We keep hearing the same complaint from labs that run tube furnaces on bottled nitrogen, argon or helium: the gas picks up moisture and spoils the work. I want an inline moisture purifier that sits between the cylinder regulator and the furnace, with no power and nothing to adjust. Both lines are plain 1/4 in (6.35 mm) stainless tube, and the user has only hand spanners. It hangs from those tubes in any position, so keep it under 500 g, 320 mm long and 35 mm across, everything included.

Plan on 15 bar, sometimes let in all at once, and 8 L/min measured at room pressure, with no more than 1 bar lost. Gas arrives with up to 500 ppm of water and must leave with under 2 ppm, for at least two 10 m³ cylinders. Then the user dries the unit out overnight at up to 190 °C and uses it again. No dust over 5 µm may reach the furnace. Helium leakage to the room has to stay under 1 x 10⁻⁸ atm·cc/s, and a new unit must still be dry after a year on the shelf.

We'd make about 1,000 a year, and I need the factory cost under €160. We're a small precision stainless shop. There's no money for dies or moulds, and we have one qualified welder, so don't design something that needs long handwork.

## Design

**How much drying material, and in what shape**

Two 10 m³ cylinders at 500 ppm carry 10 L of water vapour. At 24 L/mol that is 0.42 mol, or 7.5 g. Silica gel holds plenty of water in damp gas but little at the 2 ppm end, so I choose zeolite 13X beads, 1 to 2 mm. They can hold over 20% of their weight. I count on 10%, because the wet front has length and each bake leaves some water behind. That asks for 75 g, about 111 mL.

The envelope then fixes the shape. A 25.4 mm body with a 1.5 mm wall has 394 mm² of bore and needs a 282 mm bed. The ends add nearly 80 mm, which breaks the 320 mm limit. A 38 mm body breaks the 35 mm limit. I settle on 30.5 mm outside and 27.5 mm bore, with a bed 206 mm long holding about 123 mL and 83 g. At 8 L/min the gas moves at 133 cm³/s over 5.94 cm², or 22 cm/s, and spends about 0.9 s in the bed.

**A vessel that stays shut**

A refillable cartridge is tempting, but a rubber ring lets water vapour through and ages at 190 °C. A metal gasket in a bolted flange needs bolts outside a 28 mm bore, and those do not fit within 35 mm. So I weld the vessel shut and let the overnight bake renew the beads inside. When the zeolite is worn out, the whole unit is replaced.

The body is 304L seamless tube, 1 1/4 x 0.083 in. Boring it from solid bar would waste money, and a drawn can needs dies. Left at stock diameter, the 211 mm tube would weigh about 100 g more and put the unit over 500 g, so it is skimmed to 30.5 mm. Each end is counterbored to 28.1 mm, which cleans up the widest drawn bore and leaves 1.2 mm of wall. Hoop stress there at 15 bar is 1.5 x 28.1 / 2.4 = 18 MPa, against a yield of 170 MPa.

The caps are turned from 304L bar. A spigot 28.0 mm across and 1 mm long centres each cap in the tube and melts into the weld, so no crevice is left to hold water. The cap's rim is 1.75 mm thick, matching tube and spigot together, so the orbital weld goes right through without filler. That also keeps the welder's handwork down. The end wall is 3 mm at its thinnest. Taken as a simply supported disc 24.9 mm across it sees 32 MPa, and doubling that for the central hole gives 64 MPa.

**Keeping beads and dust in**

A small filter in each port would be cheap, but it would choke the flow. I use bought sintered discs, 25 x 3 mm and 2 µm grade, one pressed into each cap. Behind the disc a ledge leaves 22 mm open, and a shallow cone leads to the 10 mm neck bore. The two discs are alike, so gas may enter at either port.

Full pressure let in at once pushes the upstream disc off its ledge with 1.5 MPa x 488 mm² = 730 N. The seat is therefore 0.08 mm smaller than the disc. I estimate that this holds about 1.1 kN at its loosest, and it also closes the path round the rim.

Beads settle. If 3% of the bed length goes, that is 6 mm, and in a level unit the gas would run over the top of a loose bed. So a porous follower, 27.8 x 2 mm, slides in the inlet counterbore behind a spring. Its 0.3 mm total play is under a third of the smallest bead. The spring is 1.8 mm stainless wire, 23 mm outside, with three active coils. Its rate is 70,000 x 1.8⁴ / (8 x 21.2³ x 3) = 3.2 N/mm. Pressed from 25 to 13 mm it gives 39 N, and after 6 mm of settling it still gives 19 N. The follower has 10 mm of travel. It also keeps the beads 10 mm from the closing weld.

**Ports for plain tube and two spanners**

Face-seal fittings seal well, but the user would have to weld a gland to each line. Tapered threads need tape and an adapter. Standard 1/4 in twin-ferrule compression takes plain tube, seals metal to metal and can be remade, and the ferrules are cheap to buy.

The fitting body is a separate turned piece, welded to the cap's neck. One bar for cap and port would save a weld, but the thin stem would have to be cut down from bar over 30 mm thick. The fitting comes from slimmer cold-drawn 316L bar, and its strength is needed. The program does not name that temper yet. A nut takes about 15 N m, and the stem's relief is at its weakest a ring of 9.5 mm outside and 6.45 mm inside, where the shear is 15,000 / 133 = 113 MPa. That equals 196 MPa in tension, above the 170 MPa yield of annealed 316L. Flats of 14.3 mm on the collar take the second spanner and keep the torque out of the weld.

The nut is 12.7 mm across flats, slimmer than the usual 14.3 mm. Its wall over the thread is only 0.8 mm. With a nut factor of 0.2, 15 N m pulls 6.75 kN over 42.7 mm², or 158 MPa. That is too near the yield of annealed 316, so it is turned from strain-hardened 316 hexagon bar. Its thread still has to be silver plated against galling, which the program does not list.

For the shelf, plastic caps would let water vapour in. Each port gets a turned plug of annealed 316 with its own sealing cone, held by the same nut. It needs no ferrules, so a new pair for each port is packed beside the vessel.

**Order of assembly**

Everything is cleaned and dried first. A fitting body is welded to each cap, the end is rinsed, and the filter disc is pressed in and bubble-point tested. The outlet end is welded to the empty tube. With that end down, the beads are poured and vibrated until they stand 10 mm below the rim. Follower and spring go in, and a fixture holds the inlet cap down while it is welded. The seams are blended and the vessel is polished, proof tested and leak tested. The bed is activated for 8 h at 210 °C in flowing dry nitrogen, cooled under purge and plugged at once.

**Check against the brief**

- No power, nothing to adjust: met, with no electrical part, valve or setting.
- Size: met, 284 of 320 mm over the nuts and 30.5 of 35 mm across.
- Mass: met, about 450 g of the 500 g allowed.
- Plain 1/4 in tube and hand spanners: met. The socket is 6.45 mm, and the flats suit 1/2 and 9/16 in spanners.
- Any position: to be tested. The spring holds the bed in every pose and can follow 10 mm of settling, but how far the beads settle is an assumption.
- 15 bar: met by calculation for the vessel, which is rated for 17.2 bar. There the end wall, its worst part, sees 73 MPa; 304L at 200 °C yields at about 120 MPa. The discs' hold in a sudden surge is to be tested, especially as they sit 5 mm from a body weld. So is whether a surge from the end without the spring shifts the beads; if so, the spring end must be marked as inlet.
- Pressure loss: to be tested. I estimate 0.5 bar at 8 L/min, nearly all in the discs.
- Under 2 ppm for two cylinders: to be tested. At 10% loading the bed takes 8.3 g against 7.5 g. Gas at 1,000 ppm would halve the life.
- 190 °C: met. The spring's wire, the tenderest piece, bears about 260 °C, and the unit is rated for 210 °C. How fully the bed dries at 190 °C is to be tested.
- Dust: to be tested; the discs are 2 µm grade.
- Leakage and a year on the shelf: to be tested. Only four welds and the metal seals of the two ports face the room.
- €160: not costed; quotes and shop times are needed before release. Stock tube, bought discs and ferrules, and turned parts without dies serve it.
- Short handwork, one welder: not shown. 4,000 welds a year, with blending and polishing, have to be timed.

Three weak spots stay open. The thin nut depends on the right bar, whose least yield must go on the drawing. The buyer has still to be asked about a bed that cannot be refilled, and no sign to the user that it is full.

design.py (build123d, millimetres) builds the pieces and their assembly, and ends with product, the parts list, where each made piece names the folder of its shop programs. Its other words: bodies: what moves as one, the first standing still; joins: how the copies of a body hold; joints: a tree, each at 0 in the pose drawn; after: joints that move first; stops: copies that meet at the end of a range; springs: their two ends; order: each copy with the way it comes from, and how far; show: about six seconds of the product at work; stands: false if it is held, hung or bolted down; comes_out: pulls right out; beside: lies by the product; yearly: how many are made in a year; spec: the ratings, loads, sizes and flows of such a product; fills: oil, gas, sand, potting or vacuum in a vessel, not drawn.

FILE: design.py
"""Inline inert gas moisture purifier: a welded zeolite cartridge with two blanked 1/4 in compression ports."""
from math import cos, radians, tan

from build123d import *


# Vessel
BODY_D = 30.5
BODY_L = 235
SHOULDER_R = 3
WALL = 1.5
END_BORE = 28.1  # cleans up the widest drawn bore; centres the cap and guides the follower
END_BORE_L = 20
CAP_L = 12  # shoulder to the blended weld seam
SPIGOT_L = 1  # locates each weld and melts into its root, which leaves no crevice
SPIGOT_PLAY = 0.1
RIM_BORE = 27  # thins the cap's rim, so that the weld goes right through
RIM_L = 3
NECK_D = 14
NECK_L = 3
NECK_R = 0.5
NECK_BORE = 10
WELD_BEVEL = 1  # the weld fills it; the bead is not drawn
EDGE = 0.2

# Frits and their seats: both alike, so either port may be the inlet
FRIT_D = 25  # rim ground to within 0.02
FRIT_T = 3
FRIT_TIGHT = 0.08  # in an H8 seat: no gas goes round the rim, and a surge leaves the upstream frit seated
FRIT_DEPTH = 4  # shoulder to the ledge behind the frit
SKIRT_BORE = 25.4  # centres the spring
LEAD_IN = 0.8
CONE_D = 22  # spreads the gas over the frit
END_WALL = 3

# Spring and porous follower: they press the bed with about 40 N, and follow it for 10 mm as it settles
SPRING_D = 23
SPRING_WIRE = 1.8
SPRING_COILS = 3
SPRING_FREE = 25
SPRING_L = 13
FOLLOWER_D = 27.8  # its play is under a third of the smallest bead
FOLLOWER_T = 2
BED_PLAY = 0.25  # the beads fill the bore; drawn as one body just clear of it

# Port: 1/4 in twin-ferrule compression, thread 7/16-20 UNF (ASME B1.1)
COLLAR_D = 17
COLLAR_L = 6.5
COLLAR_AF = 14.3  # 9/16 in spanner
COLLAR_CHAMFER = 0.5
STEM_L = 9.5  # a nut that is pulled up 1 1/4 turns on tube stays over 2 off the collar
RELIEF_D = 9.5
RELIEF_L = 2
THREAD_D = 11.11
PITCH = 1.27
LINE_D = 6.35  # 1/4 in tube
SOCKET_D = 6.45  # takes instrument tube to 0.08 over size
SOCKET_DEPTH = 8  # the tube enters the standard 15.2 from the snug nut's face
PORT_BORE = 4.8
SEAT_D = 8.4
SEAT_ANGLE = 20

# Nut
NUT_AF = 12.7  # 1/2 in spanner; slimmer than the usual 9/16 in nut, and therefore of strain-hardened bar
NUT_L = 12.7
NUT_FACE_D = 13.2
NUT_CHAMFER_ANGLE = 30
NUT_WALL = 2.2
NUT_HOLE = 6.6
NUT_CORE = 9.9  # minor diameter
NUT_THREAD_L = 8.5  # of full form

# Standard 1/4 in twin ferrules, as sold
FERRULE_D = 9.2
FERRULE_ANGLE = 15  # sharper than the seat, which cams its nose into the tube
NOSE_D = 7
NOSE_L = 1.5
FRONT_L = 4.8
CAM_D = 8  # mouth of the 45 degree cone between the ferrules
BACK_L = 2.6

# Plug: one piece in the shape of a tube end with its swaged ferrules
PLUG_PILOT_L = 5  # stays clear of the tube stop
PLUG_HEAD_L = 5.1
PLUG_BAND_L = 1.2  # only this band of its cone lies on the seat
PLUG_CHAMFER = 0.3

# Worked out
BORE_D = BODY_D - 2 * WALL
BORE_STEP = (END_BORE - BORE_D) / 2
TUBE_L = BODY_L - 2 * CAP_L
CAP_SPIGOT_D = END_BORE - SPIGOT_PLAY
NECK_SPIGOT_D = NECK_BORE - SPIGOT_PLAY
RIM_STEP = (RIM_BORE - SKIRT_BORE) / 2
FRIT_SEAT_D = FRIT_D - FRIT_TIGHT
FITTING_L = COLLAR_L + STEM_L
THREAD_CHAMFER = (THREAD_D - RELIEF_D) / 2
TAPER = 2 * tan(radians(SEAT_ANGLE))
SEAT_L = (SEAT_D - SOCKET_D) / TAPER
FRONT_CONE_L = (FERRULE_D - NOSE_D) / 2 / tan(radians(FERRULE_ANGLE))
BACK_CONE_L = (CAM_D - NOSE_D) / 2
PLUG_BAND_D = NOSE_D + TAPER * PLUG_BAND_L
NUT_CORNER_D = NUT_AF / cos(radians(30))
NUT_CHAMFER_L = (NUT_CORNER_D - NUT_FACE_D) / 2 * tan(radians(NUT_CHAMFER_ANGLE))
NUT_DEPTH = NUT_L - NUT_WALL

# Places along the axis, from the middle
AXIS_Z = BODY_D / 2
SEAM_AT = TUBE_L / 2
LIP_AT = SEAM_AT - SPIGOT_L
STEP_AT = SEAM_AT - END_BORE_L
FRIT_AT = BODY_L / 2 - FRIT_DEPTH - FRIT_T
SPRING_AT = FRIT_AT - SPRING_L
FOLLOWER_AT = SPRING_AT - FOLLOWER_T
FITTING_AT = BODY_L / 2 + NECK_L
MOUTH_AT = FITTING_AT + FITTING_L
STOP_AT = MOUTH_AT - SOCKET_DEPTH
PLUG_AT = MOUTH_AT - (SEAT_D - NOSE_D) / TAPER
NUT_AT = PLUG_AT + PLUG_HEAD_L - NUT_DEPTH
FRONT_AT, BACK_AT, PACKED_Y = 6, 18, 20  # a new pair of ferrules for each port is packed beside the vessel
INLET, OUTLET = ENDS = (-1, 1)
COLLAR_TURN = {INLET: 118, OUTLET: -32}
NUT_TURN = {INLET: 48, OUTLET: 60}
NUT_OFF = 20 * 360  # off its thread and clear of the plug's way
PLUG_OUT = 12

ON_BASE = (Align.CENTER, Align.CENTER, Align.MIN)


def half_section(*points):
    """The face through (diameter, z) points, to be revolved about Z."""
    with BuildSketch(Plane.XZ) as section:
        with BuildLine():
            Polyline([(d / 2, z) for d, z in points], close=True)
        make_face()
    return section.sketch


def rim(piece, d, z):
    """The round edge of diameter d at height z."""
    circles = piece.edges().filter_by(GeomType.CIRCLE)
    return [e for e in circles if abs(2 * e.radius - d) + abs(e.arc_center.Z - z) < 0.01]


def make_body_tube():
    with BuildPart() as tube:
        Cylinder(BODY_D / 2, TUBE_L)
        Hole(BORE_D / 2)
        # Counterbore at each end
        counterbore = half_section((0, SEAM_AT), (END_BORE, SEAM_AT), (END_BORE, STEP_AT),
                                   (BORE_D, STEP_AT - BORE_STEP), (0, STEP_AT - BORE_STEP))
        for turn in (0, 180):
            revolve(Rot(turn, 0, 0) * counterbore, Axis.Z, mode=Mode.SUBTRACT)
    return tube.part


def make_end_cap():
    """The shoulder is at z = 0 and the neck points up."""
    end, frit_face = -CAP_L - SPIGOT_L, -FRIT_DEPTH - FRIT_T
    with BuildPart() as cap:
        revolve(half_section((0, end), (CAP_SPIGOT_D, end), (CAP_SPIGOT_D, -CAP_L), (BODY_D, -CAP_L), (BODY_D, 0),
                             (NECK_D, 0), (NECK_D, NECK_L), (0, NECK_L)), Axis.Z)
        # Weld rim, skirt, frit seat, cone and bore
        revolve(half_section((0, end), (RIM_BORE, end), (RIM_BORE, end + RIM_L), (SKIRT_BORE, end + RIM_L + RIM_STEP),
                             (SKIRT_BORE, frit_face - LEAD_IN), (FRIT_SEAT_D, frit_face),
                             (FRIT_SEAT_D, -FRIT_DEPTH), (CONE_D, -FRIT_DEPTH), (NECK_BORE, -END_WALL),
                             (NECK_BORE, NECK_L), (0, NECK_L)), Axis.Z, mode=Mode.SUBTRACT)
        fillet(rim(cap, BODY_D, 0), SHOULDER_R)
        fillet(rim(cap, NECK_D, 0), NECK_R)
        chamfer(rim(cap, NECK_D, NECK_L), WELD_BEVEL)
        chamfer(rim(cap, CAP_SPIGOT_D, end), EDGE)
    return cap.part


def make_fitting_body():
    """The collar's weld face is at z = 0 and the port opens upward."""
    relief_end = COLLAR_L + RELIEF_L
    with BuildPart() as fitting:
        revolve(half_section((0, -SPIGOT_L), (NECK_SPIGOT_D, -SPIGOT_L), (NECK_SPIGOT_D, 0), (COLLAR_D, 0),
                             (COLLAR_D, COLLAR_L), (RELIEF_D, COLLAR_L), (RELIEF_D, relief_end),
                             (THREAD_D, relief_end + THREAD_CHAMFER), (THREAD_D, FITTING_L - THREAD_CHAMFER),
                             (RELIEF_D, FITTING_L), (0, FITTING_L)), Axis.Z)
        chamfer(rim(fitting, COLLAR_D, 0) + rim(fitting, COLLAR_D, COLLAR_L), COLLAR_CHAMFER)
        chamfer(rim(fitting, NECK_SPIGOT_D, -SPIGOT_L), EDGE)
        # Ferrule seat, tube socket and gas bore
        with Locations((0, 0, FITTING_L)):
            CounterSinkHole(SOCKET_D / 2, SEAT_D / 2, SOCKET_DEPTH, 2 * SEAT_ANGLE)
            Hole(PORT_BORE / 2)
        # Two spanner flats
        Box(COLLAR_AF, 2 * COLLAR_D, 2 * FITTING_L, mode=Mode.INTERSECT)
    return fitting.part


def make_nut():
    """The mouth is at z = 0."""
    with BuildPart() as nut:
        with BuildSketch():
            RegularPolygon(NUT_CORNER_D / 2, 6)
        extrude(amount=NUT_L)
        # Chamfered corners
        revolve(half_section((0, 0), (NUT_FACE_D, 0), (NUT_CORNER_D, NUT_CHAMFER_L),
                             (NUT_CORNER_D, NUT_L - NUT_CHAMFER_L), (NUT_FACE_D, NUT_L), (0, NUT_L)),
                Axis.Z, mode=Mode.INTERSECT)
        # Thread, room for the ferrules and tube hole
        Cylinder(THREAD_D / 2, NUT_THREAD_L, align=ON_BASE, mode=Mode.SUBTRACT)
        Cylinder(NUT_CORE / 2, NUT_DEPTH, align=ON_BASE, mode=Mode.SUBTRACT)
        Hole(NUT_HOLE / 2)
        chamfer(rim(nut, THREAD_D, 0) + rim(nut, NUT_HOLE, NUT_L), EDGE)
    return nut.part


def make_front_ferrule():
    """Seals on the seat with its cone and on the tube with its nose, at z = 0."""
    with BuildPart() as ferrule:
        revolve(half_section((0, 0), (NOSE_D, 0), (FERRULE_D, FRONT_CONE_L), (FERRULE_D, FRONT_L), (0, FRONT_L)), Axis.Z)
        with Locations((0, 0, FRONT_L)):
            CounterSinkHole(SOCKET_D / 2, CAM_D / 2, counter_sink_angle=90)
    return ferrule.part


def make_back_ferrule():
    """Takes the nut's thrust and bites the tube with its hardened nose, at z = 0."""
    with BuildPart() as ferrule:
        revolve(half_section((0, 0), (NOSE_D, 0), (CAM_D, BACK_CONE_L), (CAM_D, NOSE_L), (FERRULE_D, NOSE_L),
                             (FERRULE_D, BACK_L), (0, BACK_L)), Axis.Z)
        Hole(SOCKET_D / 2)
    return ferrule.part


def make_plug():
    """Keeps room air off the bed. The cone's nose is at z = 0; the nut bears behind the head, and the tail fills its hole."""
    tail_end = PLUG_HEAD_L + NUT_WALL
    with BuildPart() as plug:
        revolve(half_section((0, -PLUG_PILOT_L), (LINE_D, -PLUG_PILOT_L), (LINE_D, 0), (NOSE_D, 0),
                             (PLUG_BAND_D, PLUG_BAND_L), (FERRULE_D, FRONT_CONE_L), (FERRULE_D, PLUG_HEAD_L),
                             (LINE_D, PLUG_HEAD_L), (LINE_D, tail_end), (0, tail_end)), Axis.Z)
        chamfer(rim(plug, LINE_D, -PLUG_PILOT_L) + rim(plug, LINE_D, tail_end), PLUG_CHAMFER)
    return plug.part


def make_frit():
    with BuildPart() as frit:
        Cylinder(FRIT_D / 2, FRIT_T, align=ON_BASE)
    return frit.part


def make_follower():
    with BuildPart() as follower:
        Cylinder(FOLLOWER_D / 2, FOLLOWER_T, align=ON_BASE)
    return follower.part


def make_bed_spring():
    with BuildPart() as spring:
        Cylinder(SPRING_D / 2, SPRING_L, align=ON_BASE)
        Hole(SPRING_D / 2 - SPRING_WIRE)
    return spring.part


def make_sieve_bed():
    """The packed beads as one body, from the follower to the outlet frit; z = 0 is the vessel's middle."""
    with BuildPart() as bed:
        for bore, start, end in ((END_BORE, -FOLLOWER_AT, -STEP_AT), (BORE_D, -STEP_AT, LIP_AT),
                                 (RIM_BORE, LIP_AT, LIP_AT + RIM_L), (FRIT_D, LIP_AT + RIM_L, FRIT_AT)):
            with Locations((0, 0, start)):
                Cylinder((bore - BED_PLAY) / 2, end - start, align=ON_BASE)
    return bed.part


def place(end, distance, turn=0):
    """On the axis, with the piece's z pointing out of that end."""
    return Pos(end * distance, 0, AXIS_Z) * Rot(turn, 0, 0) * Rot(0, 90 * end, 0)


if __name__ == "__main__":
    assembly = Compound(children=[
        place(OUTLET, 0) * make_body_tube(),  # Body tube-1
        *[place(end, BODY_L / 2) * make_end_cap() for end in ENDS],  # End cap
        *[place(end, FITTING_AT, COLLAR_TURN[end]) * make_fitting_body() for end in ENDS],  # Fitting body
        *[place(end, FRIT_AT) * make_frit() for end in ENDS],  # Frit
        place(OUTLET, 0) * make_sieve_bed(),  # Sieve bed-1
        place(INLET, FOLLOWER_AT) * make_follower(),  # Follower-1
        place(INLET, SPRING_AT) * make_bed_spring(),  # Bed spring-1
        *[place(end, PLUG_AT) * make_plug() for end in ENDS],  # Plug
        *[place(end, NUT_AT, NUT_TURN[end]) * make_nut() for end in ENDS],  # Nut
        *[Pos(end * FRONT_AT, PACKED_Y, FRONT_L) * Rot(180, 0, 0) * make_front_ferrule() for end in ENDS],  # Front ferrule
        *[Pos(end * BACK_AT, PACKED_Y, BACK_L) * Rot(180, 0, 0) * make_back_ferrule() for end in ENDS],  # Back ferrule
    ])

PORTS = [("inlet", 1, INLET), ("outlet", 2, OUTLET)]
FERRULES = [f"{which} ferrule-{n}" for which in ("Front", "Back") for _, n, _ in PORTS]
RATED_BAR = 17.2
POLISHED, BRIGHT = "polished stainless steel", "stainless steel"

product = {
    "name": "Inline inert gas moisture purifier",
    "yearly": 1000,
    "pieces": {
        "Body tube": {"folder": "body_tube", "material": "stainless steel 304L", "finish": POLISHED},
        "End cap": {"folder": "end_cap", "material": "stainless steel 304L", "finish": POLISHED},
        "Fitting body": {"folder": "fitting_body", "material": "stainless steel 316L", "finish": POLISHED, "threads": [
            {"male": True, "d": THREAD_D, "pitch": PITCH, "from": [0, 0, FITTING_L], "to": [0, 0, COLLAR_L + RELIEF_L]}]},
        "Nut": {"folder": "nut", "material": "stainless steel 316", "finish": BRIGHT, "threads": [
            {"male": False, "d": THREAD_D, "pitch": PITCH, "from": [0, 0, 0], "to": [0, 0, NUT_THREAD_L]}]},
        "Plug": {"folder": "plug", "material": "stainless steel 316", "finish": BRIGHT},
        "Bed spring": {"folder": "bed_spring", "material": "stainless steel 304", "finish": BRIGHT},
        "Front ferrule": {"bought": "front ferrule for 1/4 in twin-ferrule tube fittings, 316",
                          "material": "stainless steel 316", "finish": BRIGHT, "grams": 0.8},
        "Back ferrule": {"bought": "back ferrule for 1/4 in twin-ferrule tube fittings, 316, case hardened",
                         "material": "stainless steel 316", "finish": BRIGHT, "grams": 0.5},
        "Frit": {"bought": "porous sintered 316L filter disc 25 x 3, 2 micron, rim ground to +-0.02",
                 "material": "sintered stainless steel", "finish": BRIGHT, "grams": 8},
        "Follower": {"bought": "porous sintered 316L filter disc 27.8 x 2, 40 micron",
                     "material": "sintered stainless steel", "finish": BRIGHT, "grams": 5},
        "Sieve bed": {"bought": "molecular sieve 13X desiccant beads 1 to 2 mm, porous filter bed of 123 mL",
                      "material": "zeolite", "finish": "#d8c8a4 ceramic", "grams": 83},
    },
    "bodies": {
        "vessel": ["Body tube-1"],
        **{f"{port} nut": [f"Nut-{n}"] for port, n, _ in PORTS},
        **{f"{port} plug": [f"Plug-{n}"] for port, n, _ in PORTS},
    },
    "joins": [join for _, n, _ in PORTS for join in (
        [f"End cap-{n}", "Body tube-1", "weld"],  # orbital TIG through wall and spigot under argon, blended flush
        [f"Fitting body-{n}", f"End cap-{n}", "weld"],  # TIG under argon, fused through to the spigot's end
        [f"Frit-{n}", f"End cap-{n}", "press"])],  # and kept on its ledge by the spring's thrust
    "springs": [{"copy": "Bed spring-1", "from": ["vessel", [INLET * FRIT_AT, 0, AXIS_Z]],
                 "to": ["vessel", [INLET * SPRING_AT, 0, AXIS_Z]]}],
    # A nut's 0 is snug on its plug. The spanner takes it on to 15 N m (on tube with new ferrules, 1 1/4 turns past snug),
    # and thread friction holds it there; the cone's yielding is left out of the range
    "joints": [joint for port, n, end in PORTS for joint in (
        {"name": f"{port} nut", "type": "screw", "on": "vessel", "moves": f"{port} nut", "pitch": PITCH,
         "at": [end * NUT_AT, 0, AXIS_Z], "axis": [end, 0, 0], "range": [0, NUT_OFF], "comes_out": True},
        {"name": f"{port} plug", "type": "slide", "on": "vessel", "moves": f"{port} plug", "after": {f"{port} nut": NUT_OFF},
         "at": [end * PLUG_AT, 0, AXIS_Z], "axis": [end, 0, 0], "range": [0, PLUG_OUT], "comes_out": True})],
    "stops": [stop for port, n, _ in PORTS for stop in (
        {"joint": f"{port} nut", "at": 0, "between": [f"Nut-{n}", f"Plug-{n}"]},
        {"joint": f"{port} plug", "at": 0, "between": [f"Plug-{n}", f"Fitting body-{n}"]})],
    "order": [
        # Each end is rinsed after its weld, and blown clean and bubble-point tested with its frit in
        *[{"group": f"{port} end", "steps": [
            {"put": [f"End cap-{n}"]},
            {"put": [f"Fitting body-{n}"], "from": [end, 0, 0], "travel": 10},
            {"put": [f"Frit-{n}"], "from": [-end, 0, 0], "travel": 20}]} for port, n, end in PORTS],
        {"put": ["Body tube-1"]},
        {"put": ["@outlet end"], "from": [OUTLET, 0, 0], "travel": 20},  # welded while the tube is empty
        # Outlet down, the beads are poured and vibrated until they stand 10 +-0.5 under the rim, clear of the last weld
        {"put": ["Sieve bed-1"], "from": [INLET, 0, 0], "travel": BODY_L},
        {"put": ["Follower-1"], "from": [INLET, 0, 0], "travel": 20},
        {"put": ["Bed spring-1"], "from": [INLET, 0, 0], "travel": 20},
        {"put": ["@inlet end"], "from": [INLET, 0, 0], "travel": 20},  # the weld fixture holds it down on the spring
        # The shut vessel is polished, proof tested with dry nitrogen and leak tested with helium. The bed is then activated
        # for 8 h at 210 C in flowing 99.999% nitrogen, cooled under that purge, and plugged at once, full of it
        *[{"put": [f"{piece}-{n}"], "from": [end, 0, 0], "travel": 20}  # the nut is screwed on
          for _, n, end in PORTS for piece in ("Plug", "Nut")],
        {"put": FERRULES, "from": [0, 1, 0], "travel": 20},  # into the barrier bag with the vessel
    ],
    "fills": [{"in": "Body tube-1", "of": "dry nitrogen gas", "litres": 0.01}],  # the room outside the bed
    "beside": FERRULES,
    "show": [
        {"move": {"inlet nut": NUT_OFF, "outlet nut": NUT_OFF}, "seconds": 2.2},
        {"move": {"inlet plug": PLUG_OUT}, "seconds": 0.7},
        {"move": {"outlet plug": PLUG_OUT}, "seconds": 0.7},
        {"move": {"inlet plug": 0, "outlet plug": 0}, "seconds": 0.7},
        {"move": {"inlet nut": 0, "outlet nut": 0}, "seconds": 2.2},
    ],
    "stands": False,  # it hangs in the gas line
    "spec": {
        "size": [2 * (NUT_AT + NUT_L), BODY_D, BODY_D], "grams": 450,
        "bar": RATED_BAR, "bake_c": 210, "range_c": [5, 210],  # it dries at room temperature and is hot only to regenerate
        "meets": ["N2", "Ar", "He", "H2"],
        "wetted": ["Body tube-1", "Sieve bed-1", "Follower-1", "Bed spring-1",
                   *[f"{piece}-{n}" for piece in ("End cap", "Fitting body", "Frit", "Front ferrule", "Plug") for n in (1, 2)]],
        "mates": [[f"Fitting body-{n}", "7/16-20 UNF, 1/4 in compression", [end * MOUTH_AT, 0, AXIS_Z], [end, 0, 0]]
                  for _, n, end in PORTS],
        "loads": [{"in": "Body tube-1", "bar": RATED_BAR},
                  *[{"joint": f"{port} nut", "newton_metres": 15} for port, _, _ in PORTS]],
        # From tube stop to tube stop: in use the gas lines stand where the plugs do
        "flows": [{"of": "nitrogen", "bar": RATED_BAR, "bore": 4.5,
                   "in": [-STOP_AT + 1, 0, AXIS_Z], "out": [STOP_AT - 1, 0, AXIS_Z]}],
    },
}
